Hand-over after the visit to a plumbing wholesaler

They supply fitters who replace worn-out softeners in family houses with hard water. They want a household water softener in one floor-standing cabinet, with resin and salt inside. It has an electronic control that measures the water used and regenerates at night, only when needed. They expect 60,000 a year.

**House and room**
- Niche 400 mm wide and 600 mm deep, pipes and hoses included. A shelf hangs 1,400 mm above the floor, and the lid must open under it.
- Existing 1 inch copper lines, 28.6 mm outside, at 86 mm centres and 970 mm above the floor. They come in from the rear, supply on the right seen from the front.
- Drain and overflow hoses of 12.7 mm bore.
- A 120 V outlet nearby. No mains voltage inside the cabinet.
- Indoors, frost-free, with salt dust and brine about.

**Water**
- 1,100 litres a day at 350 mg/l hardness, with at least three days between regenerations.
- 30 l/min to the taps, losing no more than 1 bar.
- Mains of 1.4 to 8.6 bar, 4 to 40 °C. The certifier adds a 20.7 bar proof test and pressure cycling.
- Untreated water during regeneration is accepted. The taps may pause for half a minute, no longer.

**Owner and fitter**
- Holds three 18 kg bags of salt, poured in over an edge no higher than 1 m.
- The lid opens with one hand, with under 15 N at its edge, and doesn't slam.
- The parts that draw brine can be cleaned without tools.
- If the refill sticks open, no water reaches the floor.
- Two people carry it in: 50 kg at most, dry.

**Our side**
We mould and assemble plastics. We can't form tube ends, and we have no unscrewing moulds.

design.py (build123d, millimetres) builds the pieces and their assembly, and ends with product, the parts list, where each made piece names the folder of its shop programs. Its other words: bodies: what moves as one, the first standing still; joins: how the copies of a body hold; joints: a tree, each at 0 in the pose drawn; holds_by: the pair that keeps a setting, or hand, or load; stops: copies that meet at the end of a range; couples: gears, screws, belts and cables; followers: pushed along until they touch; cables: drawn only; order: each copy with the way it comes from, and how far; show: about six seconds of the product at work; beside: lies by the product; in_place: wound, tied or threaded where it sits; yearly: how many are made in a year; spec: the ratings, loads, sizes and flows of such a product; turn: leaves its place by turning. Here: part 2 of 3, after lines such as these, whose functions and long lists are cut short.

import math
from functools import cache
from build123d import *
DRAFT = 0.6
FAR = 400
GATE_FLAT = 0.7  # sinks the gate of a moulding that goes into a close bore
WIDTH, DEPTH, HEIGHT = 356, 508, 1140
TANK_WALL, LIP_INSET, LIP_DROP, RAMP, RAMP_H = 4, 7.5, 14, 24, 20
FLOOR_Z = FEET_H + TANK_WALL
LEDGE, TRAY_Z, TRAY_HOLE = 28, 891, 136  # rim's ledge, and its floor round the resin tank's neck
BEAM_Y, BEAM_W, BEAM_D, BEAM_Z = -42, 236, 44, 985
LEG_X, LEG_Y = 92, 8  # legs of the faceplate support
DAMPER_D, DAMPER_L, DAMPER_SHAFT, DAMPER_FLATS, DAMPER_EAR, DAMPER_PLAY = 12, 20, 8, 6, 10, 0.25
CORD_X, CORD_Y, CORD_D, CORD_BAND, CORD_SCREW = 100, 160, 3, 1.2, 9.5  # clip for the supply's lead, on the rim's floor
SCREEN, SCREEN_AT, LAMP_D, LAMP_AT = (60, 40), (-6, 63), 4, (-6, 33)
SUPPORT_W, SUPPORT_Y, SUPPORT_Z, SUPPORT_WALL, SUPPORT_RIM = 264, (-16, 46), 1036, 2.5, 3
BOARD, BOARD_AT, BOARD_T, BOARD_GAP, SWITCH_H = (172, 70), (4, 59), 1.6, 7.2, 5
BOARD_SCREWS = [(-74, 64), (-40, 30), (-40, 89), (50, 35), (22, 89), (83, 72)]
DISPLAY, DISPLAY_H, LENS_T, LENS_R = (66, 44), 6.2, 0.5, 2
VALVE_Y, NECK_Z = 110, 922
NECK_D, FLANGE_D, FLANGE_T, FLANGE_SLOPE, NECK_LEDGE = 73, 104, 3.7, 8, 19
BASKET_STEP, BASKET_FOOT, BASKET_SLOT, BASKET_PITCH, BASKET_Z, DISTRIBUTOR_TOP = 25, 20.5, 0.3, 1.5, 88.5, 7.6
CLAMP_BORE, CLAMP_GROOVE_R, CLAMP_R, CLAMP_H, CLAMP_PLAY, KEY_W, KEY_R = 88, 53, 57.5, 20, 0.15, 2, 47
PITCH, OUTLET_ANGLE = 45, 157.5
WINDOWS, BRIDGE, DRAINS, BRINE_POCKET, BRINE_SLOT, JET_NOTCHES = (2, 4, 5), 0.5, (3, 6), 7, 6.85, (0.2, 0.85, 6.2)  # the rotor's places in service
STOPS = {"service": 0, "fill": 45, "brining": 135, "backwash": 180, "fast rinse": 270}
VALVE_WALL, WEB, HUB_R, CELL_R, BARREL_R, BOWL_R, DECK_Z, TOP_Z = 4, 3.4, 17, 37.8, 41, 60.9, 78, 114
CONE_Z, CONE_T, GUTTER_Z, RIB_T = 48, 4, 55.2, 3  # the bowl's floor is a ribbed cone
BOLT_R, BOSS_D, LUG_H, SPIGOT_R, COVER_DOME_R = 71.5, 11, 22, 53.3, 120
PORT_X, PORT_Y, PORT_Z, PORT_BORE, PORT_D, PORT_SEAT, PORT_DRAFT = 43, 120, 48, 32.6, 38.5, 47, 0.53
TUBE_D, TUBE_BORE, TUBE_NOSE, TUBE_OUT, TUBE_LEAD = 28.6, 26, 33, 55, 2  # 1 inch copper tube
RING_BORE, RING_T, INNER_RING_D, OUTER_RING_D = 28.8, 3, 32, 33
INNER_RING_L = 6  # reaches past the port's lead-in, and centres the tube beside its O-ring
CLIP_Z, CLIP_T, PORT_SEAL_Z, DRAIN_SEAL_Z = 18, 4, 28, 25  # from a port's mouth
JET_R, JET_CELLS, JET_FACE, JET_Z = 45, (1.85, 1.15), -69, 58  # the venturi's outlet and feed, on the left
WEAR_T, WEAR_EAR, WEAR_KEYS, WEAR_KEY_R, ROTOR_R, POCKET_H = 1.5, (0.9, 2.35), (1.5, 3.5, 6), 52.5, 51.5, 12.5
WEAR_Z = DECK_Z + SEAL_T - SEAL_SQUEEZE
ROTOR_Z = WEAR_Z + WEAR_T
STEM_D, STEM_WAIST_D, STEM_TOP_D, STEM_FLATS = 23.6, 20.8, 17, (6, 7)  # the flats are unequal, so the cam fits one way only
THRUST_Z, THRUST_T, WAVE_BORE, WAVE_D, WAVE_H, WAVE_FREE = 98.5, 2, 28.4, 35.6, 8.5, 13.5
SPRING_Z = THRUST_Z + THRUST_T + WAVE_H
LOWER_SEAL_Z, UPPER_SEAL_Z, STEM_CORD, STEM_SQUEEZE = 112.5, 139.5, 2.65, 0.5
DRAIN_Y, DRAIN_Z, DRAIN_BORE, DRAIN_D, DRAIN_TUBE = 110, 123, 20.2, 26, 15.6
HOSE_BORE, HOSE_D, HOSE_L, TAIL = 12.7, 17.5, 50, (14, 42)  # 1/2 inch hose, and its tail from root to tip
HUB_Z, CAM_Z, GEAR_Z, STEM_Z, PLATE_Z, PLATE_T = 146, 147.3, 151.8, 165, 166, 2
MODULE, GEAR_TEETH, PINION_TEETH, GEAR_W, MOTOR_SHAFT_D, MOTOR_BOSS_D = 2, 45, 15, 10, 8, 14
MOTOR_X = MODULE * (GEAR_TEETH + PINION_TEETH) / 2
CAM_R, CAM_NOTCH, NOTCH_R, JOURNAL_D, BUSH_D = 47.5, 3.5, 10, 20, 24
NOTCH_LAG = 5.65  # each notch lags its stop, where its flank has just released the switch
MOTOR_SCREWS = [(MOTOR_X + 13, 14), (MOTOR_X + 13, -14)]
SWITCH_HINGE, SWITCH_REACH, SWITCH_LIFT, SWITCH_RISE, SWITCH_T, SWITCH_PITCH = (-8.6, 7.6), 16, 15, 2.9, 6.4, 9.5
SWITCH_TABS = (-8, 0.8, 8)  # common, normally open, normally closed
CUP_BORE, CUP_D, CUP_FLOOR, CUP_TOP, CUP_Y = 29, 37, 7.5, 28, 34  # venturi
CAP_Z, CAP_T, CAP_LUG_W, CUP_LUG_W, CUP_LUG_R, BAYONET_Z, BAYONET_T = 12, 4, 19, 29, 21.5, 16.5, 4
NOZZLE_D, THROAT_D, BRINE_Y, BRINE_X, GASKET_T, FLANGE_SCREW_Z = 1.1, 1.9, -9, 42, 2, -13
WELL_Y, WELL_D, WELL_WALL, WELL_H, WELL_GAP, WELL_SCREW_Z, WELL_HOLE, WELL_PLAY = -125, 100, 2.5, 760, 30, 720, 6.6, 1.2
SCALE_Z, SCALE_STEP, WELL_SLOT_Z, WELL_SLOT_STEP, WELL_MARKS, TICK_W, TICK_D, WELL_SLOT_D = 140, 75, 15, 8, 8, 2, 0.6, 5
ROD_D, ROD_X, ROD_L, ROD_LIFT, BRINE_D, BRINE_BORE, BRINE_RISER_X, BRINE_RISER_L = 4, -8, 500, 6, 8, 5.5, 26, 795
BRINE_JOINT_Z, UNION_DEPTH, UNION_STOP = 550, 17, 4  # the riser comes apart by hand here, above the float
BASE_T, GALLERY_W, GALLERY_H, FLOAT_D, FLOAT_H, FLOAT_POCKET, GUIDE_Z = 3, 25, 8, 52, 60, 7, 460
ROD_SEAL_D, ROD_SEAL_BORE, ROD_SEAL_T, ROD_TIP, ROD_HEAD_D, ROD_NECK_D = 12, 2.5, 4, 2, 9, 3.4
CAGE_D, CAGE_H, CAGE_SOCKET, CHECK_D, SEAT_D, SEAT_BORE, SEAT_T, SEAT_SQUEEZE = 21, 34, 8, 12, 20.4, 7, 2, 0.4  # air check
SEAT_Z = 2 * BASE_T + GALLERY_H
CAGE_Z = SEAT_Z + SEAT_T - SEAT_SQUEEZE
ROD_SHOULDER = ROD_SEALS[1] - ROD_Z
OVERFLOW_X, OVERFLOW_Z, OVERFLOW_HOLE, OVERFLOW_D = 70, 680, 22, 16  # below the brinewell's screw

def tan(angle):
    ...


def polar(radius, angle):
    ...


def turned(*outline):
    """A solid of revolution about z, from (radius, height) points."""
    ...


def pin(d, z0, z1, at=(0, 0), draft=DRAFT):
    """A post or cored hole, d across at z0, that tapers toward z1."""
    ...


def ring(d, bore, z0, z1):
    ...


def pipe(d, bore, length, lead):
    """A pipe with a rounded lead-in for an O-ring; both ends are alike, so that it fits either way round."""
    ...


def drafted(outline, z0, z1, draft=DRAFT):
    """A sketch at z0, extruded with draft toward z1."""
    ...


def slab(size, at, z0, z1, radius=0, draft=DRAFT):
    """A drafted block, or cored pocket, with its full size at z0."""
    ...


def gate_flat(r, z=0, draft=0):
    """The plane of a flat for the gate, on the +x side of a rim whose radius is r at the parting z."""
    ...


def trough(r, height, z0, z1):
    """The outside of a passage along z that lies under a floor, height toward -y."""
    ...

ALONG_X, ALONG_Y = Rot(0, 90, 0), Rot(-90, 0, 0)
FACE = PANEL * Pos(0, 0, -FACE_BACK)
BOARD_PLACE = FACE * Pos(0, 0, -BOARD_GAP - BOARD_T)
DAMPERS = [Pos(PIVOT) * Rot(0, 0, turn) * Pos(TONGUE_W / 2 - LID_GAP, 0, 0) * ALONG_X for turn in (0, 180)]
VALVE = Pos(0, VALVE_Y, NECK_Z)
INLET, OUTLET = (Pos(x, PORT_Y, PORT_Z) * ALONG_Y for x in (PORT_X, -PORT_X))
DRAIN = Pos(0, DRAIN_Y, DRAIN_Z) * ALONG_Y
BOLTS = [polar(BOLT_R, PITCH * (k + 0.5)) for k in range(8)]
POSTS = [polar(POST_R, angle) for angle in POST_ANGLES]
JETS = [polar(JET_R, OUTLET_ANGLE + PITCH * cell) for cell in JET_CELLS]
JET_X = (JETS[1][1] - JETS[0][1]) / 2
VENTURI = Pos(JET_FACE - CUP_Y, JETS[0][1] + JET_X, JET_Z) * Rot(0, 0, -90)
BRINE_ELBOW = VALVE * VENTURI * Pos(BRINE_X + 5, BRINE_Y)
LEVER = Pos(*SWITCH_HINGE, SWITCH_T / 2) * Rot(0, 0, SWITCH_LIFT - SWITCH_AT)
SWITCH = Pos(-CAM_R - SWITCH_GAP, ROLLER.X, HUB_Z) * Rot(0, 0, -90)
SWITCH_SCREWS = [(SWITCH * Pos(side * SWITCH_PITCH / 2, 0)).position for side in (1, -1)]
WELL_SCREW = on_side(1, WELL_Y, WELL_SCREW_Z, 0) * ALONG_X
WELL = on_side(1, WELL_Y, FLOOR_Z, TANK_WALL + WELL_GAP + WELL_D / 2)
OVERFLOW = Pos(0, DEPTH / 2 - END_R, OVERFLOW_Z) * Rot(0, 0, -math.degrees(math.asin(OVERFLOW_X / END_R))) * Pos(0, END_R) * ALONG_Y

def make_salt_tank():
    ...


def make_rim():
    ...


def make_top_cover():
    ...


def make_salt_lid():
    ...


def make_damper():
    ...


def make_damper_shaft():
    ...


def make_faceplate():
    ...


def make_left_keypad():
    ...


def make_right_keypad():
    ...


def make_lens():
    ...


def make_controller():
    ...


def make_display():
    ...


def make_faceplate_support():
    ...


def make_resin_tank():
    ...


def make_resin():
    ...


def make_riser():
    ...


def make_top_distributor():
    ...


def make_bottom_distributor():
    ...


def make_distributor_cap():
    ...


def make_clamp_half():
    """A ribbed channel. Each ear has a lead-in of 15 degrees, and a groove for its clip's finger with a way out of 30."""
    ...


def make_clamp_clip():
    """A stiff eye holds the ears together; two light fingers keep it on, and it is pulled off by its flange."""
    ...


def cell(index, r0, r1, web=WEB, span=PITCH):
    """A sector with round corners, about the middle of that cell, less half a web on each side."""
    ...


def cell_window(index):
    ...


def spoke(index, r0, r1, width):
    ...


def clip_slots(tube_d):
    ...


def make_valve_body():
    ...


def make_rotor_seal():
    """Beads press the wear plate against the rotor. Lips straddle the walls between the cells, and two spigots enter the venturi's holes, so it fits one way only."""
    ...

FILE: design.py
def make_wear_plate():
    """A limp PTFE sheet on the rubber seal, on which the rotor runs. An ear covers the venturi's holes; three forks, unevenly spaced, key it to the bowl."""
    first, last = WEAR_EAR
    with BuildPart() as plate:
        with BuildSketch(Plane.XY.offset(WEAR_Z)):
            Circle(BARREL_R)
            add([cell((first + last) / 2, CELL_R, ROTOR_R - 0.5, 0, (last - first) * PITCH), *[spoke(k, CELL_R, WEAR_KEY_R + 4.3, 16) for k in WEAR_KEYS]])
            add([cell_window(k) for k in range(8)] + [spoke(k, WEAR_KEY_R - 0.2, BOWL_R, RIB_T) for k in WEAR_KEYS], mode=Mode.SUBTRACT)
            with Locations((0, 0), *JETS):
                Circle(2, mode=Mode.SUBTRACT)
        extrude(amount=WEAR_T)
    return plate.part


def flatted(grow, top):
    """The stem's top, with two flats."""
    with BuildSketch() as outline:
        Circle(STEM_TOP_D / 2 + grow)
        with Locations((-STEM_FLATS[0] - grow, 0)):
            Rectangle(sum(STEM_FLATS) + 2 * grow, FAR, align=(Align.MIN, Align.CENTER), mode=Mode.INTERSECT)
    return drafted(outline.sketch, HUB_Z, top)


def make_rotor():
    """Its face is left as moulded, so that resin covers the fibres. The stem's upper step backs the upper O-ring; each step has a lead-in."""
    disc, roof, top = ROTOR_Z + 4, ROTOR_Z + POCKET_H, ROTOR_Z + POCKET_H + 3
    step, shoulder = DRAIN_Z - 5, UPPER_SEAL_Z - STEM_CORD / 2 - 0.1
    with BuildPart() as rotor:
        add(pin(2 * ROTOR_R, ROTOR_Z, disc))
        add([drafted(cell(BRINE_POCKET + 0.5, 15, 39, -1, 4 * PITCH - 1), disc, top), drafted(cell(DRAINS[0], 15, 39, -1), disc, top)])
        add([drafted(spoke(k, 8, 17, 10.4), disc, top - 0.5) for k in DRAINS] + [drafted(spoke(BRINE_SLOT, 36, JET_R + 5.2, 17.4), disc, top - 0.5)])
        add([drafted(spoke(k, 8, WAVE_D / 2 - 0.2, 3), disc - 1, THRUST_Z) & pin(WAVE_D, disc - 1, THRUST_Z) for k in range(8)])
        add(turned((0, disc), (STEM_D / 2 + 0.27, disc), (STEM_D / 2 - 0.02, step - 1.5), (STEM_D / 2 - 0.6, step), (STEM_WAIST_D / 2 + 0.2, step), (STEM_WAIST_D / 2, shoulder),
                   (STEM_TOP_D / 2 + 0.03, shoulder), (STEM_TOP_D / 2 - 0.05, HUB_Z + 0.3), (0, HUB_Z + 0.3)))
        add(flatted(-0.03, STEM_Z))
        add([drafted(cell(k, 18, 36, 4.5, span * PITCH), ROTOR_Z, roof) for k, span in ((BRIDGE, 2), (BRINE_POCKET, 1), (DRAINS[0], 1), (DRAINS[1], 1))], mode=Mode.SUBTRACT)
        add([drafted(shape, ROTOR_Z, roof - 0.5) for shape in (spoke(BRINE_SLOT, 33, JET_R + 2.5, 12), *[spoke(k, 3, 22, 5) for k in DRAINS])], mode=Mode.SUBTRACT)
        add([drafted(cell(k, 18, 36, 5), disc, ROTOR_Z) for k in WINDOWS] + [drafted(spoke(k, BARREL_R + 0.5, ROTOR_R + 1, 6), disc, ROTOR_Z) for k in JET_NOTCHES], mode=Mode.SUBTRACT)
        add([pin(15.2, ROTOR_Z, step - 3), pin(12.4, ROTOR_Z, shoulder - 3.5), pin(6.4, STEM_Z, shoulder)], mode=Mode.SUBTRACT)
        add(stem_port(), mode=Mode.SUBTRACT)
    return rotor.part


def stem_port():
    return Pos(0, 0, DRAIN_Z) * ALONG_Y * pin(6.2, 11, -11)


def make_thrust_washer():
    """Its sleeve centres the wave spring, and backs the stem's lower O-ring."""
    top = LOWER_SEAL_Z - STEM_CORD / 2 - 0.1 - THRUST_Z
    with BuildPart() as washer:
        add([pin(WAVE_D + 0.4, 0, THRUST_T), pin(WAVE_BORE - 0.5, 0, top)])
        add(pin(STEM_D + 0.7, 0, top), mode=Mode.SUBTRACT)
    return washer.part


def make_wave_washer():
    return ring(WAVE_D, WAVE_BORE, 0, WAVE_H)


def drain_bore():
    """Wider at its mouth, so that the O-ring passes the clip's slots unharmed."""
    r = DRAIN_BORE / 2
    return DRAIN * turned((0, 1), (r + 0.65, 1), (r + 0.45, -CLIP_Z - 2.6), (r - 0.1, -CLIP_Z - 4.2), (r - 0.2, -TUBE_NOSE - 0.3), (5.45, -TUBE_NOSE - 0.3), (4.8, 8 - DRAIN_Y), (0, 8 - DRAIN_Y))


def cover_dome(grow, r0, r1):
    """The room under the cover's dome, between two radii."""
    with BuildPart() as dome:
        with Locations((0, 0, TOP_Z - math.sqrt(COVER_DOME_R**2 - SPIGOT_R**2))):
            Sphere(COVER_DOME_R + grow)
        add(turned((r0, TOP_Z), (r1, TOP_Z), (r1, HUB_Z), (r0 + 0.3, HUB_Z)), mode=Mode.INTERSECT)
    return dome.part


def make_valve_cover():
    """A dome under deep ribs, which run from the hub to a tall rim and its lugs. Its spigot and both of the stem's seats have a lead-in."""
    plate, ribs = TOP_Z + VALVE_WALL, HUB_Z - 0.6
    lower, upper = (d / 2 + STEM_CORD - STEM_SQUEEZE for d in (STEM_D, STEM_TOP_D))
    drain = Pos(0, 0, DRAIN_Z) * ALONG_Y
    with BuildPart() as cover:
        add(turned((0, SPRING_Z), (17.5, SPRING_Z), (17.55, TOP_Z), (SPIGOT_R, TOP_Z), (SPIGOT_R + 0.1, TOP_Z - 10), (55.7, TOP_Z - 10), (56.9, TOP_Z - 6.5), (57, TOP_Z), (BOWL_R + 4.7, TOP_Z),
                   (BOWL_R + 4.4, ribs), (BOWL_R + 1.7, ribs), (BOWL_R + 1.4, plate), (16.8, plate), (16.2, DRAIN_Z + 9), (15.4, DRAIN_Z + 12), (15.2, HUB_Z), (0, HUB_Z)))
        add([cover_dome(VALVE_WALL, 12, BOWL_R), *[pin(BOSS_D, TOP_Z, TOP_Z + LUG_H, at) for at in BOLTS]])
        add([drafted(spoke(k, 12, BOWL_R + 3, 4), plate, ribs) for k in range(8)])
        add([drafted(spoke(k + 0.5, 12, BOWL_R + 3, 3), plate, ribs) for k in range(8)])
        add([drafted(spoke(k, BOWL_R + 3, BOLT_R - 1.5, BOSS_D - 1), TOP_Z, TOP_Z + LUG_H) for k in range(8)])
        add(turned((30.3, plate), (33.7, plate), (33.4, ribs), (30.6, ribs)))
        add([pin(8.8, plate, PLATE_Z, at) for at in POSTS] + [pin(5.6, plate, HUB_Z, (at.X, at.Y)) for at in SWITCH_SCREWS])
        add(DRAIN * turned((0, 0), (DRAIN_D / 2, 0), (DRAIN_D / 2, -TUBE_NOSE - 3), (7.7, -TUBE_NOSE - 6), (7.7, -50), (0, -50)))
        add(drain * Rot(0, 0, 180) * trough(7.8, DRAIN_Z - plate + 1, 10, 63))
        add(cover_dome(0, 17.55, SPIGOT_R + 1) - drain * trough(7.6, 9, 10, 60), mode=Mode.SUBTRACT)
        add(turned((0, SPRING_Z), (lower + 0.6, SPRING_Z), (lower, SPRING_Z + 1.7), (lower, LOWER_SEAL_Z + 2.3), (STEM_D / 2 + 0.35, LOWER_SEAL_Z + 2.3), (STEM_D / 2 + 0.2, DRAIN_Z + 6), (upper + 0.06, DRAIN_Z + 12),
                   (upper, UPPER_SEAL_Z + 2.3), (STEM_TOP_D / 2 + 0.2, UPPER_SEAL_Z + 2.3), (STEM_TOP_D / 2 + 0.2, HUB_Z), (0, HUB_Z)), mode=Mode.SUBTRACT)
        add([pin(5.5, TOP_Z + LUG_H, TOP_Z, at, 0.5) for at in BOLTS] + [pin(3.6, PLATE_Z, PLATE_Z - 26, at, 0.5) for at in POSTS], mode=Mode.SUBTRACT)
        add([pin(2.6, TOP_Z, TOP_Z + LUG_H - 6, polar(BOWL_R + 4, PITCH * (k + 0.5))) for k in range(8)], mode=Mode.SUBTRACT)  # core out the lugs' roots
        add([pin(d, TOP_Z - 10, z, at) for at in POSTS for d, z in ((4.2, TOP_Z + 3), (3.8, PLATE_Z - 30))], mode=Mode.SUBTRACT)
        add([pin(1.9, HUB_Z, HUB_Z - 16, (at.X, at.Y), 0.5) for at in SWITCH_SCREWS], mode=Mode.SUBTRACT)
        add([drain_bore(), *[DRAIN * slot for slot in clip_slots(DRAIN_TUBE)]], mode=Mode.SUBTRACT)
    return cover.part


def gear(teeth):
    """Involute spur teeth, 20 degrees, with backlash; one tooth points along +x."""
    pitch = MODULE * teeth / 2
    base, root, tip = pitch * math.cos(math.radians(20)), pitch - 1.25 * MODULE, pitch + MODULE

    def half(r):
        roll = math.acos(min(base / r, 1))
        return math.degrees((math.pi * MODULE / 2 - 0.1) / (2 * pitch) + tan(20) - math.radians(20) - math.tan(roll) + roll)

    start = max(base, root)
    radii = (start, (start + tip) / 2, tip)
    with BuildSketch() as tooth:
        with BuildLine():
            for side in (1, -1):
                ThreePointArc(*[polar(r, side * half(r)) for r in radii])
                Line(polar(start, side * half(start)), polar(root - 1, side * half(start)))
            Line(polar(tip, half(tip)), polar(tip, -half(tip)))
            Line(polar(root - 1, half(start)), polar(root - 1, -half(start)))
        make_face()
    with BuildSketch() as wheel:
        Circle(root)
        with PolarLocations(0, teeth):
            add(tooth.sketch)
    return wheel.sketch


def make_cam_gear():
    web = CAM_Z + 3.2
    with BuildPart() as cam:
        with BuildSketch(mode=Mode.PRIVATE) as outline:
            Circle(CAM_R)
            with Locations([polar(CAM_R - CAM_NOTCH + NOTCH_R, 180 - angle - NOTCH_LAG) for angle in STOPS.values()]):
                Circle(NOTCH_R, mode=Mode.SUBTRACT)
        add([drafted(outline.sketch, GEAR_Z, CAM_Z), drafted(gear(GEAR_TEETH), GEAR_Z, GEAR_Z + GEAR_W, 0.5)])
        add(pin(79.6, GEAR_Z + GEAR_W, web), mode=Mode.SUBTRACT)
        add([pin(STEM_TOP_D + 5, web, PLATE_Z - 2.3), pin(JOURNAL_D + 0.05, PLATE_Z - 2.3, PLATE_Z + 5, draft=0.5), pin(STEM_TOP_D + 6, web, HUB_Z + 0.3)])
        add([drafted(spoke(k, 9, 41, 2.2), web, PLATE_Z - 2.3) for k in range(8)])
        add([flatted(0.03, STEM_Z), pin(STEM_TOP_D, PLATE_Z + 5, STEM_Z)], mode=Mode.SUBTRACT)
    return cam.part


def motor_shaft(grow, z0, z1):
    """A D shaft, whose flat is 1 deep."""
    with BuildPart() as shaft:
        add(pin(MOTOR_SHAFT_D + 2 * grow, z0, z1, draft=0))
        split(bisect_by=Plane.YZ.offset(MOTOR_SHAFT_D / 2 - 1 + grow), keep=Keep.BOTTOM)
    return shaft.part


def make_pinion():
    with BuildPart() as pinion:
        extrude(gear(PINION_TEETH), amount=GEAR_W)
        add(motor_shaft(0.04, 0, GEAR_W), mode=Mode.SUBTRACT)
    return pinion.part


def make_cam_bearing():
    with BuildPart() as bush:
        add([ring(BUSH_D + 5, JOURNAL_D + 0.2, -2, 0), ring(BUSH_D - 0.1, JOURNAL_D + 0.2, 0, 3)])
    return bush.part


PLATE_CORNERS = [(MOTOR_X + 20, -22), (MOTOR_X + 20, 22), (42, 45), (-44, 45), (-46, 30), (-8, -60), (8, -60)]
PLATE_HOLES = [((0, 0), BUSH_D), ((MOTOR_X, 0), MOTOR_BOSS_D + 0.3), *[(at, 4.6) for at in POSTS], *[(at, 3.4) for at in MOTOR_SCREWS]]
PLATE_R = 5


def make_motor_plate():
    with BuildPart() as plate:
        with BuildSketch() as outline:
            Polygon(*PLATE_CORNERS, align=None)
            fillet(outline.vertices(), PLATE_R)
            for at, d in PLATE_HOLES:
                with Locations(at):
                    Circle(d / 2, mode=Mode.SUBTRACT)
        extrude(amount=PLATE_T)
    return plate.part

def make_motor():
    """A flat gearbox, whose motor hangs beside the plate."""
    with BuildPart() as motor:
        add(slab((66, 40), (20, 0), 0, 16, 6, 0))
        add([pin(27.7, 0, -33, (38, 0), 0), pin(MOTOR_BOSS_D, 0, -3, draft=0)])
        add([slab((0.5, 3), (38, y), -33, -37, draft=0) for y in (7, -7)])
        add([pin(MOTOR_SHAFT_D + 0.06, -3, 6, draft=0), *[pin(3, 0, 6, (x - MOTOR_X, y), 0) for x, y in MOTOR_SCREWS]], mode=Mode.SUBTRACT)
    return motor.part


def make_motor_shaft():
    with BuildPart() as shaft:
        add([pin(MOTOR_SHAFT_D, 6, GEAR_Z + GEAR_W + 0.5 - PLATE_Z - PLATE_T, draft=0), motor_shaft(0, 0, GEAR_Z + 0.5 - PLATE_Z - PLATE_T)])
    return shaft.part


def make_switch():
    with BuildPart() as case:
        with Locations((0, 2.2, SWITCH_T / 2)):
            Box(19.8, 10.2, SWITCH_T)
            with Locations([(x, -8.3) for x in SWITCH_TABS]):
                Box(0.5, 6.4, 3.2)
        with GridLocations(SWITCH_PITCH, 0, 2, 1):
            Cylinder(2.35 / 2, 20, mode=Mode.SUBTRACT)
        with Locations(LEVER):
            Cylinder(0.65, 3.8, mode=Mode.SUBTRACT)
    return case.part


def make_switch_lever():
    with BuildPart() as lever:
        with Locations(LEVER):
            Cylinder(0.6, 3.6)
            Box(SWITCH_REACH + 1, 0.3, 3.6, align=(Align.MIN, Align.CENTER, Align.CENTER))
            with Locations((SWITCH_REACH, 0)):
                Box(2, SWITCH_RISE, 3.6, align=(Align.CENTER, Align.MIN, Align.CENTER))
                with Locations((0, SWITCH_RISE)):
                    Cylinder(2.4, 3)
    return lever.part


# Ports and meter: z points out of the port, from its mouth
OUTER_RING_Z, INNER_RING_Z = CLIP_T / 2 + 0.2 - CLIP_Z, -CLIP_T / 2 - 0.2 - CLIP_Z - RING_T


def clip_rings(tube_d, outer_d, inner_d, draft):
    """Outline of the two rings that a clip sits between, from the outside inward."""
    r, outline = tube_d / 2, []
    for d, z in ((outer_d, OUTER_RING_Z), (inner_d, INNER_RING_Z)):
        flank = (d / 2 - r) * tan(draft)
        outline += [(r, z + RING_T), (d / 2, z + RING_T - flank), (d / 2, z + flank), (r, z)]
    return outline


def make_port_tube():
    with BuildPart() as tube:
        add(pipe(TUBE_D, TUBE_BORE, TUBE_NOSE + TUBE_OUT, TUBE_LEAD))
    return tube.part


def make_port_ring(d, length):
    with BuildPart() as bead:
        add(ring(d, RING_BORE, 0, length))
    return bead.part


def make_clip(tube_d, port_d):
    """A U that passes through the port's slots and snaps round the tube."""
    r, arch = tube_d / 2, port_d / 2 + 0.5
    catch = math.sqrt(r**2 - (r - 1) ** 2)
    side = [(r + 0.1, -arch), (r + 0.1, 0), (r - 0.95, catch), (r + 1.5, arch - 4), (r + 5.5, arch - 4), (r + 5.5, -arch - 5), (r + 3.5, -arch - 7)]
    with BuildPart() as clip:
        with BuildSketch():
            Polygon(*side, *[(-x, y) for x, y in reversed(side)], align=None)
        extrude(amount=CLIP_T / 2, both=True)
    return clip.part


def make_port_clip():
    return make_clip(TUBE_D, PORT_D)


def make_drain_clip():
    return make_clip(DRAIN_TUBE, DRAIN_D)


def barb(z0, z1):
    """Outline of a hose tail, from its root to its tip."""
    r, step = HOSE_BORE / 2, (z1 - z0) / 3
    return [(r, z0), (r, z0 + step), (r + 0.9, z0 + step + 0.2), (r, z0 + 2 * step), (r + 0.9, z0 + 2 * step + 0.2), (r - 0.3, z1 - 0.2)]


DRAIN_RING_D = DRAIN_BORE + 0.6
ADAPTOR_GATE = Plane((0, DRAIN_RING_D / 2 - GATE_FLAT, OUTER_RING_Z + RING_T / 2), x_dir=(1, 0, 0), z_dir=(0, 1, 0))


def make_drain_adaptor():
    with BuildPart() as adaptor:
        add(turned((DRAIN_TUBE / 2, 12), *clip_rings(DRAIN_TUBE, DRAIN_RING_D, DRAIN_BORE - 0.5, 5), (DRAIN_TUBE / 2, 0.3 - TUBE_NOSE), (6, -TUBE_NOSE), (6, 5 - TUBE_NOSE), (4.1, 5 - TUBE_NOSE), (4.6, TAIL[1]), *barb(*TAIL)[::-1]))
        split(bisect_by=ADAPTOR_GATE, keep=Keep.BOTTOM)
    return adaptor.part


def make_flow_plug(d, bore, height):
    """A rubber orifice, hollow on its downstream face, that narrows as the pressure rises."""
    with BuildPart() as plug:
        add(turned((bore / 2, 0), (d / 2, 0), (d / 2, height), (d / 2 - 1.5, height), (bore / 2, height - 1)))
    return plug.part


def make_drain_plug():
    return make_flow_plug(12, 3.2, 5)


def make_fill_plug():
    return make_flow_plug(8, 1.6, 3)


TURBINE_H, TURBINE_D, BLADES, MAGNET_H, MAGNET_Z, THRUST_NOSE = 10, 28.5, 4, 4, 5, 1
SHAFT_L, END_FLOAT = 20, 0.3  # the shaft bottoms in a blind hole
SLEEVE_L, SLEEVE_D, SLEEVE_BORE = PORT_SEAT - TUBE_NOSE - 0.3, PORT_BORE - 0.5, TUBE_BORE  # the turbine support, which seats on the tube's nose
SLEEVE_GATE = gate_flat(SLEEVE_D / 2, SLEEVE_L, -DRAFT)


def make_turbine_support():
    """Trapped between the port's ribs and its tube; its nose takes the turbine's thrust, and keeps the blades off the spokes."""
    with BuildPart() as support:
        add(pin(SLEEVE_D, SLEEVE_L, 0))
        split(bisect_by=SLEEVE_GATE, keep=Keep.BOTTOM)
        add(pin(SLEEVE_BORE, SLEEVE_L, 0), mode=Mode.SUBTRACT)
        add([pin(6.4, 0, 10), pin(4.4, 0, -THRUST_NOSE), *[drafted(spoke(k * 8 / 3 + 0.5, 2, 15, 1.8), 0, 8) for k in range(3)]])
        add([pin(1.95, -THRUST_NOSE, SHAFT_L - TURBINE_H - THRUST_NOSE - 2 * END_FLOAT, draft=0), *[slab((2.6, 6), (0, y), 0, 4) for y in (15, -15)]], mode=Mode.SUBTRACT)
    return support.part


def blade_prisms(outline):
    """A section, extruded outward at each blade."""
    with BuildPart() as prisms:
        with BuildSketch(Plane.YZ.offset(5.2), mode=Mode.PRIVATE) as section:
            Polygon(*outline, align=None)
        prism = extrude(section.sketch, amount=11, mode=Mode.PRIVATE)
        with PolarLocations(0, BLADES):
            add(prism)
    return prisms.part


def make_turbine():
    """Moulded round its magnet, with a lip over both of the magnet's edges."""
    with BuildPart() as turbine:
        add(blade_prisms([(-5, 0), (-3.2, 0), (5, TURBINE_H), (3.2, TURBINE_H)]))
        add(pin(TURBINE_D, 0, TURBINE_H), mode=Mode.INTERSECT)
        add(pin(15.4, 0, TURBINE_H))
        add([Pos(0, 0, MAGNET_Z) * make_magnet(), ring(10.6, 7.4, MAGNET_Z + MAGNET_H, TURBINE_H), turned((3, 0), (6, 0), (5.9, 3.4), (3.1, 3.4)), pin(2.45, TURBINE_H, 0)], mode=Mode.SUBTRACT)
    return turbine.part


def make_sensor():
    """A Hall sensor in a clip that grips the outlet."""
    d = PORT_D + 2 * (PORT_SEAT + 11) * tan(PORT_DRAFT)
    with BuildPart() as sensor:
        add([pin(d + 3, 0, 10, draft=0), slab((8, 12), (-d / 2 - 4, 0), 0, 10, draft=0)])
        add([pin(d, 0, 10, draft=PORT_DRAFT), slab((d, d - 2), (d / 2, 0), 0, 10, draft=0)], mode=Mode.SUBTRACT)
    return sensor.part


# Venturi: y points to the valve
FEED, JET = (-JET_X, 0), (JET_X, 0)


def venturi_bores():
    """Feed and outlet spigots and screw holes, cored from the flange; then the brine spigot."""
    toward_valve = [Pos(x, 0, 0) * ALONG_Y * pin(4.4, CUP_Y + 10, -1.5, draft=0.5) for x in (JET_X, -JET_X)]
    screws = [Pos(x, 0, FLANGE_SCREW_Z) * ALONG_Y * pin(3.9, CUP_Y + 1, CUP_Y - 4.2) for x in (JET_X, -JET_X)]
    return toward_valve + screws, Pos(0, BRINE_Y, 0) * ALONG_X * pin(4.6, BRINE_X + 1, -2, draft=0.5)


def make_venturi_housing():
    """Each lug of the bayonet has a stop at one end, and at the other a pip that the cap clicks past."""
    with BuildPart() as housing:
        add(turned((0, CUP_FLOOR - 3.6), (CUP_D / 2 - 2.6, CUP_FLOOR - 3.6), (CUP_D / 2 - 2.5, 0), (CUP_D / 2, 0), (CUP_D / 2 - 0.3, CUP_TOP), (0, CUP_TOP)))
        with BuildSketch(Plane.YZ, mode=Mode.PRIVATE) as lug:
            end, stop, top = CUP_LUG_W / 2, CAP_LUG_W / 2 + 0.2, BAYONET_Z + BAYONET_T
            Polygon((-stop - 2.2, CAP_Z), (-stop, CAP_Z), (-stop, BAYONET_Z), (stop, BAYONET_Z), (stop + 1, BAYONET_Z - 0.3), (stop + 1.5, BAYONET_Z - 0.3), (end, BAYONET_Z + 0.6), (end, top), (-stop - 2.2, top), align=None)
        with PolarLocations(0, 2):
            add(extrude(lug.sketch, CUP_D, dir=(1, 0, 0), mode=Mode.PRIVATE) & pin(2 * CUP_LUG_R, CAP_Z, CUP_TOP))
        add([slab((27.2, 4), (0, CUP_Y - 2), 0, z) for z in (7, FLANGE_SCREW_Z - 5)] + [slab((3, CUP_Y - 19), (0, CUP_Y / 2 + 7.5), 0, z) for z in (6.5, -6.5)])
        for x in (JET_X, -JET_X):
            add(Pos(x, 0, 0) * ALONG_Y * turned((0, 10), (4.3, 10), (4.3, CUP_Y - 1), (4.8, CUP_Y - 1), (4.8, CUP_Y), (4.75, CUP_Y + 3.9), (3.53, CUP_Y + 3.9), (3.47, CUP_Y + 9), (0, CUP_Y + 9)))
            add(Pos(x, 0, 0) * ALONG_Y * trough(4.4, 5, -3.1, 15.6))
        add(Pos(0, BRINE_Y, 0) * ALONG_X * turned((0, 10), (BRINE_D / 2, 10), (BRINE_D / 2, BRINE_X - 1.5), (BRINE_D / 2 - 0.5, BRINE_X), (0, BRINE_X)))
        add(Pos(0, BRINE_Y, 0) * Rot(0, 0, -90) * ALONG_Y * trough(4.2, 5, -4.6, 15.2))
        add(turned((0, CUP_FLOOR), (CUP_BORE / 2, CUP_FLOOR), (CUP_BORE / 2 + 0.15, CUP_TOP - 3.7), (16.35, CUP_TOP - 3.7), (16.4, CUP_TOP), (0, CUP_TOP)), mode=Mode.SUBTRACT)
        add([pin(3, CUP_FLOOR, 0, FEED), pin(4.9, CUP_FLOOR, CUP_FLOOR - 1.6, FEED), pin(THROAT_D, CUP_FLOOR, 0, JET, 0), pin(3, CUP_FLOOR, 0, (0, BRINE_Y)), pin(8, CUP_FLOOR, CUP_FLOOR - 3, (0, BRINE_Y), 0)], mode=Mode.SUBTRACT)
        add([*venturi_bores()[0], venturi_bores()[1]], mode=Mode.SUBTRACT)
    return housing.part


GASKET_SLOT = [JET, (0, BRINE_Y)]  # leads the brine to the jet
GASKET_D, GASKET_HOLE, GASKET_SLOT_W, GASKET_SQUEEZE, DISC_T, SCREEN_T = CUP_BORE - 0.2, 5, 4, 0.4, 3.5, 3
RIDGE_D, RIDGE_W, RIDGE_H = 9.8, 1, 0.9  # only these squeeze the gasket, which has room to swell beside them
DISC_Z = CUP_FLOOR + GASKET_T - GASKET_SQUEEZE + RIDGE_H
DISC_GATE = gate_flat(GASKET_D / 2, 0, DRAFT)


def make_venturi_gasket():
    with BuildPart() as gasket:
        with BuildSketch():
            Circle(GASKET_D / 2)
            SlotArc(Edge.make_line(*GASKET_SLOT), GASKET_SLOT_W, mode=Mode.SUBTRACT)
            with Locations(FEED):
                Circle(GASKET_HOLE / 2, mode=Mode.SUBTRACT)
        extrude(amount=GASKET_T)
    return gasket.part


def make_nozzle_disc():
    """One ridge seals round the brine slot, one round the feed, and a third keeps it level."""
    with BuildPart() as disc:
        add(pin(GASKET_D, 0, DISC_T))
        split(bisect_by=DISC_GATE, keep=Keep.BOTTOM)
        with BuildSketch():
            for d, mode in ((RIDGE_D, Mode.ADD), (RIDGE_D - 2 * RIDGE_W, Mode.SUBTRACT)):
                SlotArc(Edge.make_line(*GASKET_SLOT), d, mode=mode)
                with Locations(FEED, (0, -BRINE_Y)):
                    Circle(d / 2, mode=mode)
        extrude(amount=-RIDGE_H)
        add(pin(4.7, 0, -4, FEED))  # keys into the housing's feed hole
        add([pin(2.6, DISC_T, -4, FEED), pin(4.9, DISC_T, DISC_T - 1.7, FEED)], mode=Mode.SUBTRACT)
        add(Pos(*JET) * turned((0, 0), (NOZZLE_D / 2, 0), (NOZZLE_D / 2, 1), (2, DISC_T), (0, DISC_T)), mode=Mode.SUBTRACT)
    return disc.part


def make_screen():
    """A slotted plate over the nozzle; the feed passes through a tube to its top."""
    with BuildPart() as screen:
        add(pin(GASKET_D, 0, SCREEN_T))
        split(bisect_by=DISC_GATE, keep=Keep.BOTTOM)
        add(pin(CUP_BORE - 5, 0, SCREEN_T - 1.2), mode=Mode.SUBTRACT)
        add([pin(6, SCREEN_T, 0, FEED), pin(4.7, 0, -1.5, FEED)])
        add(pin(2.7, SCREEN_T, -1.5, FEED), mode=Mode.SUBTRACT)
        with Locations((3, 0)), GridLocations(2, 0, 7, 1):
            Box(0.8, 13, 10, mode=Mode.SUBTRACT)
    return screen.part


def cap_windows():
    """Windows over the cap's two lugs, whose leading ends slope to draw it down."""
    end, top = CAP_LUG_W / 2, CUP_TOP + 2 * CAP_T
    with BuildPart() as window:
        with BuildSketch(Plane.YZ):
            Polygon((-end - 0.1, BAYONET_Z - 0.9), (6 - end, BAYONET_Z), (end + 0.1, BAYONET_Z), (end + 0.4, top), (-end - 0.4, top), align=None)
        extrude(amount=CUP_D, dir=(1, 0, 0))
        add(turned((CUP_D / 2 - 0.1, CAP_Z), (CUP_LUG_R + 0.55, CAP_Z), (CUP_LUG_R + 0.8, top), (CUP_D / 2 - 0.35, top)), mode=Mode.INTERSECT)
    return [Rot(0, 0, turn) * window.part for turn in (0, 180)]


def make_venturi_cap():
    """Turned by hand, by its ribs; its spigot passes through the O-ring and holds the screen and the nozzle disc down."""
    foot, under, r = DISC_Z + DISC_T + SCREEN_T, CUP_TOP + 0.5, CUP_LUG_R + 0.5
    top = under + CAP_T
    with BuildPart() as cap:
        add(turned((11.8, foot), (13.3, foot), (14.2, foot + 2.6), (14.3, under), (r - 0.15, under), (r, CAP_Z), (r + 3.2, CAP_Z), (r + 3, top), (15, top), (9, top + 8), (0, top + 8), (0, top + 5), (7.4, top + 5), (11.5, top - 1)))
        with BuildSketch(Plane.XZ, mode=Mode.PRIVATE) as rib:
            Polygon((8.5, top + 6), (13, top - 1), (r + 2.5, top - 1), (r + 2.4, top + 3), (12, top + 7.5), (8.5, top + 7.5), align=None)
        with PolarLocations(0, 4, 45):
            add(extrude(rib.sketch, 2, both=True, mode=Mode.PRIVATE) & slab((CUP_D, 2.8), (CUP_D / 2, 0), top - 2, top + 9))
        add(turned((CUP_D / 2 + 0.15, CAP_Z), (r + 1, CAP_Z), (r + 1, BAYONET_Z), (CUP_D / 2 + 0.1, BAYONET_Z)) & slab((FAR, CAP_LUG_W - 0.1), (0, 0), BAYONET_Z, CAP_Z))
        add(cap_windows(), mode=Mode.SUBTRACT)
    return cap.part


def make_push_in_elbow():
    """A union elbow: one tube enters along +z, the other along +x, each 17 deep."""
    with BuildPart() as elbow:
        Sphere(7.5)
        with Locations(Location(), ALONG_X):
            add(pin(15, 0, -22, draft=0))
        with Locations(Location(), ALONG_X):
            add([pin(BRINE_D - 0.04, -5, -22, draft=0), pin(5.6, 2.8, -22, draft=0)], mode=Mode.SUBTRACT)
    return elbow.part


def make_push_in_union():
    """A straight union: a tube enters at either end, as far as the stop between them."""
    r, end = BRINE_D / 2 - 0.02, 2 * UNION_DEPTH + UNION_STOP
    return turned((r, 0), (7.5, 0), (7.5, end), (r, end), (r, end - UNION_DEPTH), (2.8, end - UNION_DEPTH), (2.8, UNION_DEPTH), (r, UNION_DEPTH))


# Brinewell and brine valve
WELL_CUTS = [(SCALE_Z + k * SCALE_STEP, TICK_D) for k in range(WELL_MARKS)] + [(WELL_SLOT_Z + k * WELL_SLOT_STEP, WELL_SLOT_D) for k in range(WELL_MARKS)]


def make_brinewell():
    with BuildPart() as well:
        add(ring(WELL_D, WELL_D - 2 * WELL_WALL, 0, WELL_H))
        for z, depth in WELL_CUTS:
            with Locations((-WELL_D / 2, 0, z)):
                Box(2 * depth, WELL_D, TICK_W, mode=Mode.SUBTRACT)
        with Locations(Pos(WELL_D / 2, 0, WELL_SCREW_Z - FLOOR_Z) * ALONG_X):
            Cylinder(WELL_HOLE / 2, 4 * WELL_WALL, mode=Mode.SUBTRACT)
    return well.part


def riser_slot():
    """The cover slips off the riser sideways."""
    return slab((WELL_D, BRINE_D + 2), (BRINE_RISER_X + (WELL_D - BRINE_D - 2) / 2, 0), 12, -12, 4)


def make_brinewell_cover():
    r, brim = (WELL_D - WELL_PLAY) / 2 - WELL_WALL, WELL_D / 2 + 1.5
    with BuildPart() as cover:
        add(turned((0, 12), (r - 6, 12), (r, 2), (brim, 2), (brim, 0), (r, 0), (r - 0.25, -12), (r - 2.05, -12), (r - 2.25, 1.5), (r - 7.2, 10), (0, 10)))
        add(riser_slot(), mode=Mode.SUBTRACT)
    return cover.part


def gallery(width, z0, z1):
    with BuildSketch() as outline:
        SlotArc(Edge.make_line((ROD_X, 0), (BRINE_RISER_X, 0)), width)
    return drafted(outline.sketch, z0, z1)


def spider(width):
    """A plate with four arms that centre it in the well."""
    with BuildPart() as plate:
        with BuildSketch():
            SlotArc(Edge.make_line((ROD_X, 0), (BRINE_RISER_X, 0)), width)
            for turn in (50, -50):
                SlotOverall(WELL_D - 2 * WELL_WALL - 2, 8, rotation=turn)
        extrude(amount=BASE_T)
    return plate.part


def make_brine_base():
    with BuildPart() as base:
        add(spider(32))
        add(gallery(29, BASE_T, BASE_T + 2))  # the foot is cemented into it
        add(gallery(GALLERY_W + 0.2, BASE_T + 2, BASE_T), mode=Mode.SUBTRACT)
    return base.part


FOOT_GATE = gate_flat(BRINE_RISER_X + GALLERY_W / 2, 0, DRAFT)


def make_brine_foot():
    """Its gallery leads from the air check's seat to the riser."""
    top = GALLERY_H + BASE_T
    with BuildPart() as foot:
        add([gallery(GALLERY_W, 0, top), pin(13, top, top + 18, (BRINE_RISER_X, 0)), pin(CAGE_D + 3.4, top, top + CAGE_SOCKET, (ROD_X, 0), 1)])
        split(bisect_by=FOOT_GATE, keep=Keep.BOTTOM)
        add([gallery(20, 0, GALLERY_H), pin(SEAT_BORE + 1, GALLERY_H, top, (ROD_X, 0), 0), pin(CAGE_D + 0.25, top + CAGE_SOCKET, top, (ROD_X, 0), 1)], mode=Mode.SUBTRACT)
        add([pin(BRINE_BORE, top + 2, GALLERY_H, (BRINE_RISER_X, 0)), pin(BRINE_D + 0.4, top + 18, top + 2, (BRINE_RISER_X, 0))], mode=Mode.SUBTRACT)
    return foot.part


def make_check_seat():
    with BuildPart() as seat:
        add(ring(SEAT_D, SEAT_BORE, 0, SEAT_T))
    return seat.part


def make_ball_cage():
    """Its mouth clamps the seat. The ball floats in it until air comes in; the float lifts a washer against its roof."""
    r, flange, top = CAGE_D / 2, SEAT_Z + CAGE_SOCKET - CAGE_Z, CAGE_H + BASE_T
    with BuildPart() as cage:
        add(turned((r - 1.7, 0), (r - 0.1, 0), (r, flange), (r + 1.8, flange), (r + 1.8, flange + 2), (r + 0.5, flange + 2), (r + 0.2, top), (4, top), (4, CAGE_H), (r - 2.05, CAGE_H)))
        add([drafted(spoke(k * 8 / 3, CHECK_D / 2 + 0.35, r - 0.9, 1.8), CAGE_H, 1.5) for k in range(3)])  # guide ball and washer
    return cage.part


def make_brine_riser(length):
    with BuildPart() as riser:
        add(ring(BRINE_D, BRINE_BORE, 0, length))
    return riser.part


def make_float_rod():
    """Its head backs the washer that shuts the fill. The float's washer grips a seamless spigot, whose shoulder sets the level."""
    r, neck, collar = ROD_D / 2, ROD_NECK_D / 2, ROD_TIP + ROD_SEAL_T
    with BuildPart() as rod:
        add(turned((0, 0), (ROD_HEAD_D / 2, 0), (ROD_HEAD_D / 2, ROD_TIP), (neck, ROD_TIP), (neck, collar), (r, collar), (r, ROD_SHOULDER),
                   (neck, ROD_SHOULDER), (neck, ROD_SHOULDER + 2 * ROD_SEAL_T), (1, ROD_L), (0, ROD_L)))
    return rod.part


def make_rod_seal():
    with BuildPart() as seal:
        add(ring(ROD_SEAL_D, ROD_SEAL_BORE, 0, ROD_SEAL_T))
    return seal.part


def make_float():
    """A bell that traps air, and stands on the guide; a rubber washer in its pocket holds it on the rod."""
    r, floor = FLOAT_D / 2 - FLOAT_H * tan(1), FLOAT_H - FLOAT_POCKET
    with BuildPart() as body:
        add(turned((FLOAT_D / 2, 0), (r, FLOAT_H), (5.7, FLOAT_H), (5.6, floor), (2.2, floor), (2.2, floor - 1.8), (7.4, floor - 1.8), (7.5, FLOAT_H - 1.8), (r - 1.8, FLOAT_H - 1.8), (FLOAT_D / 2 - 1.8, 0)))
    return body.part


def make_check_ball():
    with BuildPart() as ball:
        Sphere(CHECK_D / 2)
    return ball.part


def make_rod_guide():
    with BuildPart() as guide:
        add(spider(16))
        add(pin(12.4, 0, 12, (BRINE_RISER_X, 0)))
        add([pin(BRINE_D + 0.3, 0, 12, (BRINE_RISER_X, 0)), pin(ROD_D + 1, 0, BASE_T, (ROD_X, 0), 0)], mode=Mode.SUBTRACT)
    return guide.part


def overflow_bores():
    return pin(11.4, -TANK_WALL - 30, 19), Pos(0, 0, 14) * ALONG_Y * pin(9.6, 62, 0)

def make_overflow_elbow():
    r = OVERFLOW_D / 2
    with BuildPart() as elbow:
        add(turned((0, -TANK_WALL - 9), (r - 0.6, -TANK_WALL - 8), (r + 0.8, -TANK_WALL - 2.3), (r, -TANK_WALL - 2.1), (r, 2), (13, 2.4), (13, 4.4), (r, 4.8), (r, 21), (0, 22)))
        add(Pos(0, 0, 14) * ALONG_Y * turned((0, 0), (HOSE_BORE / 2, 0), *barb(*TAIL), (0, TAIL[1])))
        add(list(overflow_bores()), mode=Mode.SUBTRACT)
    return elbow.part

def make_grommet():
    r = OVERFLOW_HOLE / 2
    with BuildPart() as grommet:
        add(turned((OVERFLOW_D / 2 - 0.2, 2), (r + 3, 2), (r + 3, 0), (r + 0.2, 0), (r + 0.2, -TANK_WALL), (r + 1.4, -TANK_WALL), (r, -TANK_WALL - 2), (OVERFLOW_D / 2 - 0.2, -TANK_WALL - 2)))
    return grommet.part


# Standard parts
def make_o_ring(bore, cord):
    with BuildPart() as o_ring:
        Torus((bore + cord) / 2, cord / 2)
    return o_ring.part


def make_screw(d, length, point=0.8):
    """A pan head screw; a tapping screw has the longer point."""
    with BuildPart() as screw:
        add(turned((0, -length), (0.1 * d if point > 0.5 else 0.38 * d, -length), (d / 2, point * d - length), (d / 2, 0), (0.95 * d, 0), (0.95 * d, 0.48 * d), (0.63 * d, 0.82 * d), (0, 0.82 * d)))
        with Locations((0, 0, 0.82 * d)), PolarLocations(0, 2, angular_range=180):
            Box(d, 0.2 * d, 0.8 * d, mode=Mode.SUBTRACT)
    return screw.part


def make_hose():
    return ring(HOSE_D, HOSE_BORE, 0, HOSE_L)


def make_hose_clamp():
    """A spring band, which is opened by pinching its two ears."""
    with BuildPart() as clamp:
        add(ring(HOSE_D + 1.4, HOSE_D - 0.2, 0, 7))
        with PolarLocations(HOSE_D / 2 + 3.2, 2, -25, 50, endpoint=True):
            add(slab((6, 0.8), (0, 0), 0, 7, draft=0))
    return clamp.part


def make_wing_nut():
    with BuildPart() as nut:
        with BuildSketch(Plane.XZ):
            Polygon((-5, 2.8), (5, 2.8), (15, 12), (11, 15.6), (4, 7.8), (-4, 7.8), (-11, 15.6), (-15, 12), align=None)
        extrude(amount=1.2, both=True)
        add(pin(12, 0, 7.8, draft=8))
        add(pin(6, 0, 16, draft=0), mode=Mode.SUBTRACT)
    return nut.part


def make_cord_clip():
    r, end = CORD_D / 2 + CORD_BAND, CORD_SCREW + 5
    with BuildPart() as clip:
        with BuildSketch(Plane.XZ):
            Rectangle(end, 2 * CORD_BAND, align=(Align.MIN, Align.MIN))
            with Locations((0, r)):
                Circle(r)
                Circle(CORD_D / 2, mode=Mode.SUBTRACT)
        extrude(amount=5, both=True)
        add(pin(4.4, 0, 3, (CORD_SCREW, 0), 0), mode=Mode.SUBTRACT)
    return clip.part


def make_lock_washer():
    return ring(7, 3.2, 0, 0.5)


def make_power_supply():
    with BuildPart() as supply:
        add(slab((70, 45), (0, 0), 0, 30, 6, 0))
        add([slab((6.3, 1.5), (-18, y), 30, 46, draft=0) for y in (6.35, -6.35)])  # NEMA 1-15 blades
    return supply.part


def make_magnet():
    return ring(12, 6, 0, MAGNET_H)


def make_turbine_shaft():
    return turned((0, -1), (2, -1), (2, 0), (1, 0), (1, SHAFT_L), (0, SHAFT_L))


def make_well_spacer():
    return ring(12, 6.4, 0, WELL_GAP - 0.02)


FLIP = Rot(180, 0, 0)
CUP = VALVE * VENTURI
MOTOR = VALVE * Pos(MOTOR_X, 0, PLATE_Z + PLATE_T)
PORTS = [VALVE * INLET, VALVE * OUTLET]
TURBINE = VALVE * OUTLET * Pos(0, 0, -PORT_SEAT - THRUST_NOSE - TURBINE_H - END_FLOAT)
SENSOR = VALVE * OUTLET * Pos(0, 0, -PORT_SEAT - 11)
BRINE_VALVE = WELL * Rot(0, 0, -90)
ROD = BRINE_VALVE * Pos(ROD_X, 0)
BRINE_RISER = BRINE_VALVE * Pos(BRINE_RISER_X, 0, SEAT_Z + 2)
ELBOWS = [BRINE_ELBOW, BRINE_RISER * Pos(0, 0, BRINE_RISER_L + 5) * Rot(0, 0, 70)]
HOSES = [tail * Pos(0, 0, TAIL[0] + 1) for tail in (VALVE * DRAIN, OVERFLOW * Pos(0, 0, 14) * ALONG_Y * Rot(0, 0, -90))]
SUPPLY, CORD_CLIP = Pos(70, DEPTH / 2 + 40, 0), Pos(CORD_X, CORD_Y, TRAY_Z)

if __name__ == "__main__":
    assembly = Compound(children=[
        make_salt_tank(),  # Salt tank-1
        make_rim(),  # Rim-1
        make_top_cover(),  # Top cover-1
        make_salt_lid(),  # Salt lid-1
        *[place * make_damper() for place in DAMPERS],  # Damper
        *[place * make_damper_shaft() for place in DAMPERS],  # Damper shaft
        *[place * Pos(DAMPER_EAR, 0, -DAMPER_L - 2.1) * FLIP * make_screw(2.9, 9.5) for place in DAMPERS],  # Damper screw
        make_faceplate_support(),  # Faceplate support-1
        *[Pos(x, LEG_Y, BEAM_Z + SUPPORT_WALL) * make_screw(4.2, 13) for x in (LEG_X, -LEG_X)],  # Support screw
        FACE * make_faceplate(),  # Faceplate-1
        FACE * make_left_keypad(),  # Left keypad-1
        FACE * make_right_keypad(),  # Right keypad-1
        FACE * Pos(*SCREEN_AT, -LENS_T) * make_lens(),  # Lens-1
        BOARD_PLACE * make_controller(),  # Controller-1
        FACE * Pos(0, 0, -BOARD_GAP) * make_display(),  # Display-1
        *[BOARD_PLACE * Pos(*at) * FLIP * make_screw(2.9, 8) for at in BOARD_SCREWS],  # Board screw
        SUPPLY * make_power_supply(),  # Power supply-1
        CORD_CLIP * make_cord_clip(),  # Cord clip-1
        CORD_CLIP * Pos(CORD_SCREW, 0, 2 * CORD_BAND) * make_screw(4.2, 13),  # Cord screw-1
        Pos(0, VALVE_Y) * make_resin_tank(),  # Resin tank-1
        Pos(0, VALVE_Y) * make_resin(),  # Resin-1
        Pos(0, VALVE_Y, BASKET_Z) * make_bottom_distributor(),  # Bottom distributor-1
        Pos(0, VALVE_Y, BASKET_Z) * make_distributor_cap(),  # Distributor cap-1
        Pos(0, VALVE_Y, BASKET_Z + 2.5) * make_riser(),  # Riser-1
        VALVE * Pos(0, 0, 3 - NECK_LEDGE) * make_top_distributor(),  # Top distributor-1
        VALVE * Pos(0, 0, -6.7) * make_o_ring(26.5, 3),  # Riser O-ring-1
        VALVE * Pos(0, 0, -3.8) * make_o_ring(NECK_D, 4.8),  # Neck O-ring-1
        *[VALVE * Rot(0, 0, turn) * make_clamp_half() for turn in (0, 180)],  # Clamp half
        *[VALVE * Rot(0, 0, turn) * Pos(0, CLAMP_R + 0.5) * ALONG_Y * make_clamp_clip() for turn in (0, 180)],  # Clamp clip
        VALVE * make_valve_body(),  # Valve body-1
        VALVE * Pos(0, 0, DECK_Z) * make_rotor_seal(),  # Rotor seal-1
        VALVE * make_wear_plate(),  # Wear plate-1
        VALVE * make_rotor(),  # Rotor-1
        VALVE * Pos(0, 0, THRUST_Z) * make_thrust_washer(),  # Thrust washer-1
        VALVE * Pos(0, 0, THRUST_Z + THRUST_T) * make_wave_washer(),  # Wave washer-1
        VALVE * Pos(0, 0, LOWER_SEAL_Z) * make_o_ring(STEM_D, STEM_CORD),  # Lower stem O-ring-1
        VALVE * Pos(0, 0, UPPER_SEAL_Z) * make_o_ring(STEM_TOP_D, STEM_CORD),  # Upper stem O-ring-1
        VALVE * Pos(0, 0, TOP_Z - 3.6) * make_o_ring(114, 4.8),  # Cover O-ring-1
        VALVE * make_valve_cover(),  # Valve cover-1
        *[VALVE * Pos(*at, TOP_Z + LUG_H) * make_screw(4.8, 45) for at in BOLTS],  # Cover screw
        VALVE * SWITCH * make_switch(),  # Switch-1
        VALVE * SWITCH * make_switch_lever(),  # Switch lever-1
        *[VALVE * Pos(at) * Pos(0, 0, SWITCH_T) * make_screw(2.2, 13) for at in SWITCH_SCREWS],  # Switch screw
        VALVE * make_cam_gear(),  # Cam gear-1
        VALVE * Pos(0, 0, PLATE_Z) * make_cam_bearing(),  # Cam bearing-1
        VALVE * Pos(0, 0, PLATE_Z) * make_motor_plate(),  # Motor plate-1
        *[VALVE * Pos(*at, PLATE_Z + PLATE_T) * make_screw(4.2, 13) for at in POSTS],  # Plate screw
        MOTOR * make_motor(),  # Motor-1
        MOTOR * make_motor_shaft(),  # Motor shaft-1
        *[VALVE * Pos(*at, PLATE_Z - 0.5) * make_lock_washer() for at in MOTOR_SCREWS],  # Motor washer
        *[VALVE * Pos(*at, PLATE_Z - 0.5) * FLIP * make_screw(3, 6, 0.12) for at in MOTOR_SCREWS],  # Motor screw
        VALVE * Pos(MOTOR_X, 0, GEAR_Z + 0.5) * make_pinion(),  # Pinion-1
        VALVE * DRAIN * make_drain_adaptor(),  # Drain adaptor-1
        VALVE * DRAIN * Pos(0, 0, -TUBE_NOSE) * make_drain_plug(),  # Drain flow plug-1
        VALVE * DRAIN * Pos(0, 0, -DRAIN_SEAL_Z) * make_o_ring(15, 2.65),  # Drain O-ring-1
        VALVE * DRAIN * Pos(0, 0, -CLIP_Z) * make_drain_clip(),  # Drain clip-1
        *[place * Pos(0, 0, -TUBE_NOSE) * make_port_tube() for place in PORTS],  # Port tube
        *[place * Pos(0, 0, INNER_RING_Z + RING_T - INNER_RING_L) * make_port_ring(INNER_RING_D, INNER_RING_L) for place in PORTS],  # Inner port ring
        *[place * Pos(0, 0, OUTER_RING_Z) * make_port_ring(OUTER_RING_D, RING_T) for place in PORTS],  # Outer port ring
        *[place * Pos(0, 0, -PORT_SEAL_Z) * make_o_ring(28, 2.65) for place in PORTS],  # Port O-ring
        *[place * Pos(0, 0, -CLIP_Z) * make_port_clip() for place in PORTS],  # Port clip
        VALVE * OUTLET * Pos(0, 0, -PORT_SEAT) * make_turbine_support(),  # Turbine support-1
        TURBINE * make_turbine(),  # Turbine-1
        TURBINE * Pos(0, 0, MAGNET_Z) * make_magnet(),  # Turbine magnet-1
        TURBINE * Pos(0, 0, -END_FLOAT) * make_turbine_shaft(),  # Turbine shaft-1
        SENSOR * make_sensor(),  # Flow sensor-1
        CUP * make_venturi_housing(),  # Venturi housing-1
        CUP * Pos(0, BRINE_Y, CUP_FLOOR) * FLIP * make_fill_plug(),  # Fill flow plug-1
        CUP * Pos(0, 0, CUP_FLOOR) * make_venturi_gasket(),  # Venturi gasket-1
        CUP * Pos(0, 0, DISC_Z) * make_nozzle_disc(),  # Nozzle disc-1
        CUP * Pos(0, 0, DISC_Z + DISC_T) * make_screen(),  # Screen-1
        CUP * Pos(0, 0, CUP_TOP - 2.35) * make_o_ring(28, 2.65),  # Cap O-ring-1
        CUP * make_venturi_cap(),  # Venturi cap-1
        *[CUP * Pos(x, CUP_Y + 5.2) * ALONG_Y * make_o_ring(6.9, 1.8) for x in (JET_X, -JET_X)],  # Venturi O-ring
        *[CUP * Pos(x, CUP_Y - 4, FLANGE_SCREW_Z) * ALONG_Y * FLIP * make_screw(3.5, 16) for x in (JET_X, -JET_X)],  # Venturi screw
        *[place * make_push_in_elbow() for place in ELBOWS],  # Brine elbow
        WELL * make_brinewell(),  # Brinewell-1
        BRINE_VALVE * Pos(0, 0, WELL_H) * make_brinewell_cover(),  # Brinewell cover-1
        WELL_SCREW * make_screw(6, 45, 0.1),  # Well screw-1
        WELL_SCREW * Pos(0, 0, -TANK_WALL - WELL_GAP) * make_well_spacer(),  # Well spacer-1
        WELL_SCREW * Pos(0, 0, -TANK_WALL - WELL_GAP - WELL_WALL - 0.37) * FLIP * make_wing_nut(),  # Wing nut-1
        BRINE_VALVE * make_brine_base(),  # Brine valve base-1
        BRINE_VALVE * Pos(0, 0, BASE_T) * make_brine_foot(),  # Brine valve foot-1
        BRINE_RISER * make_brine_riser(BRINE_JOINT_Z),  # Brine riser-1
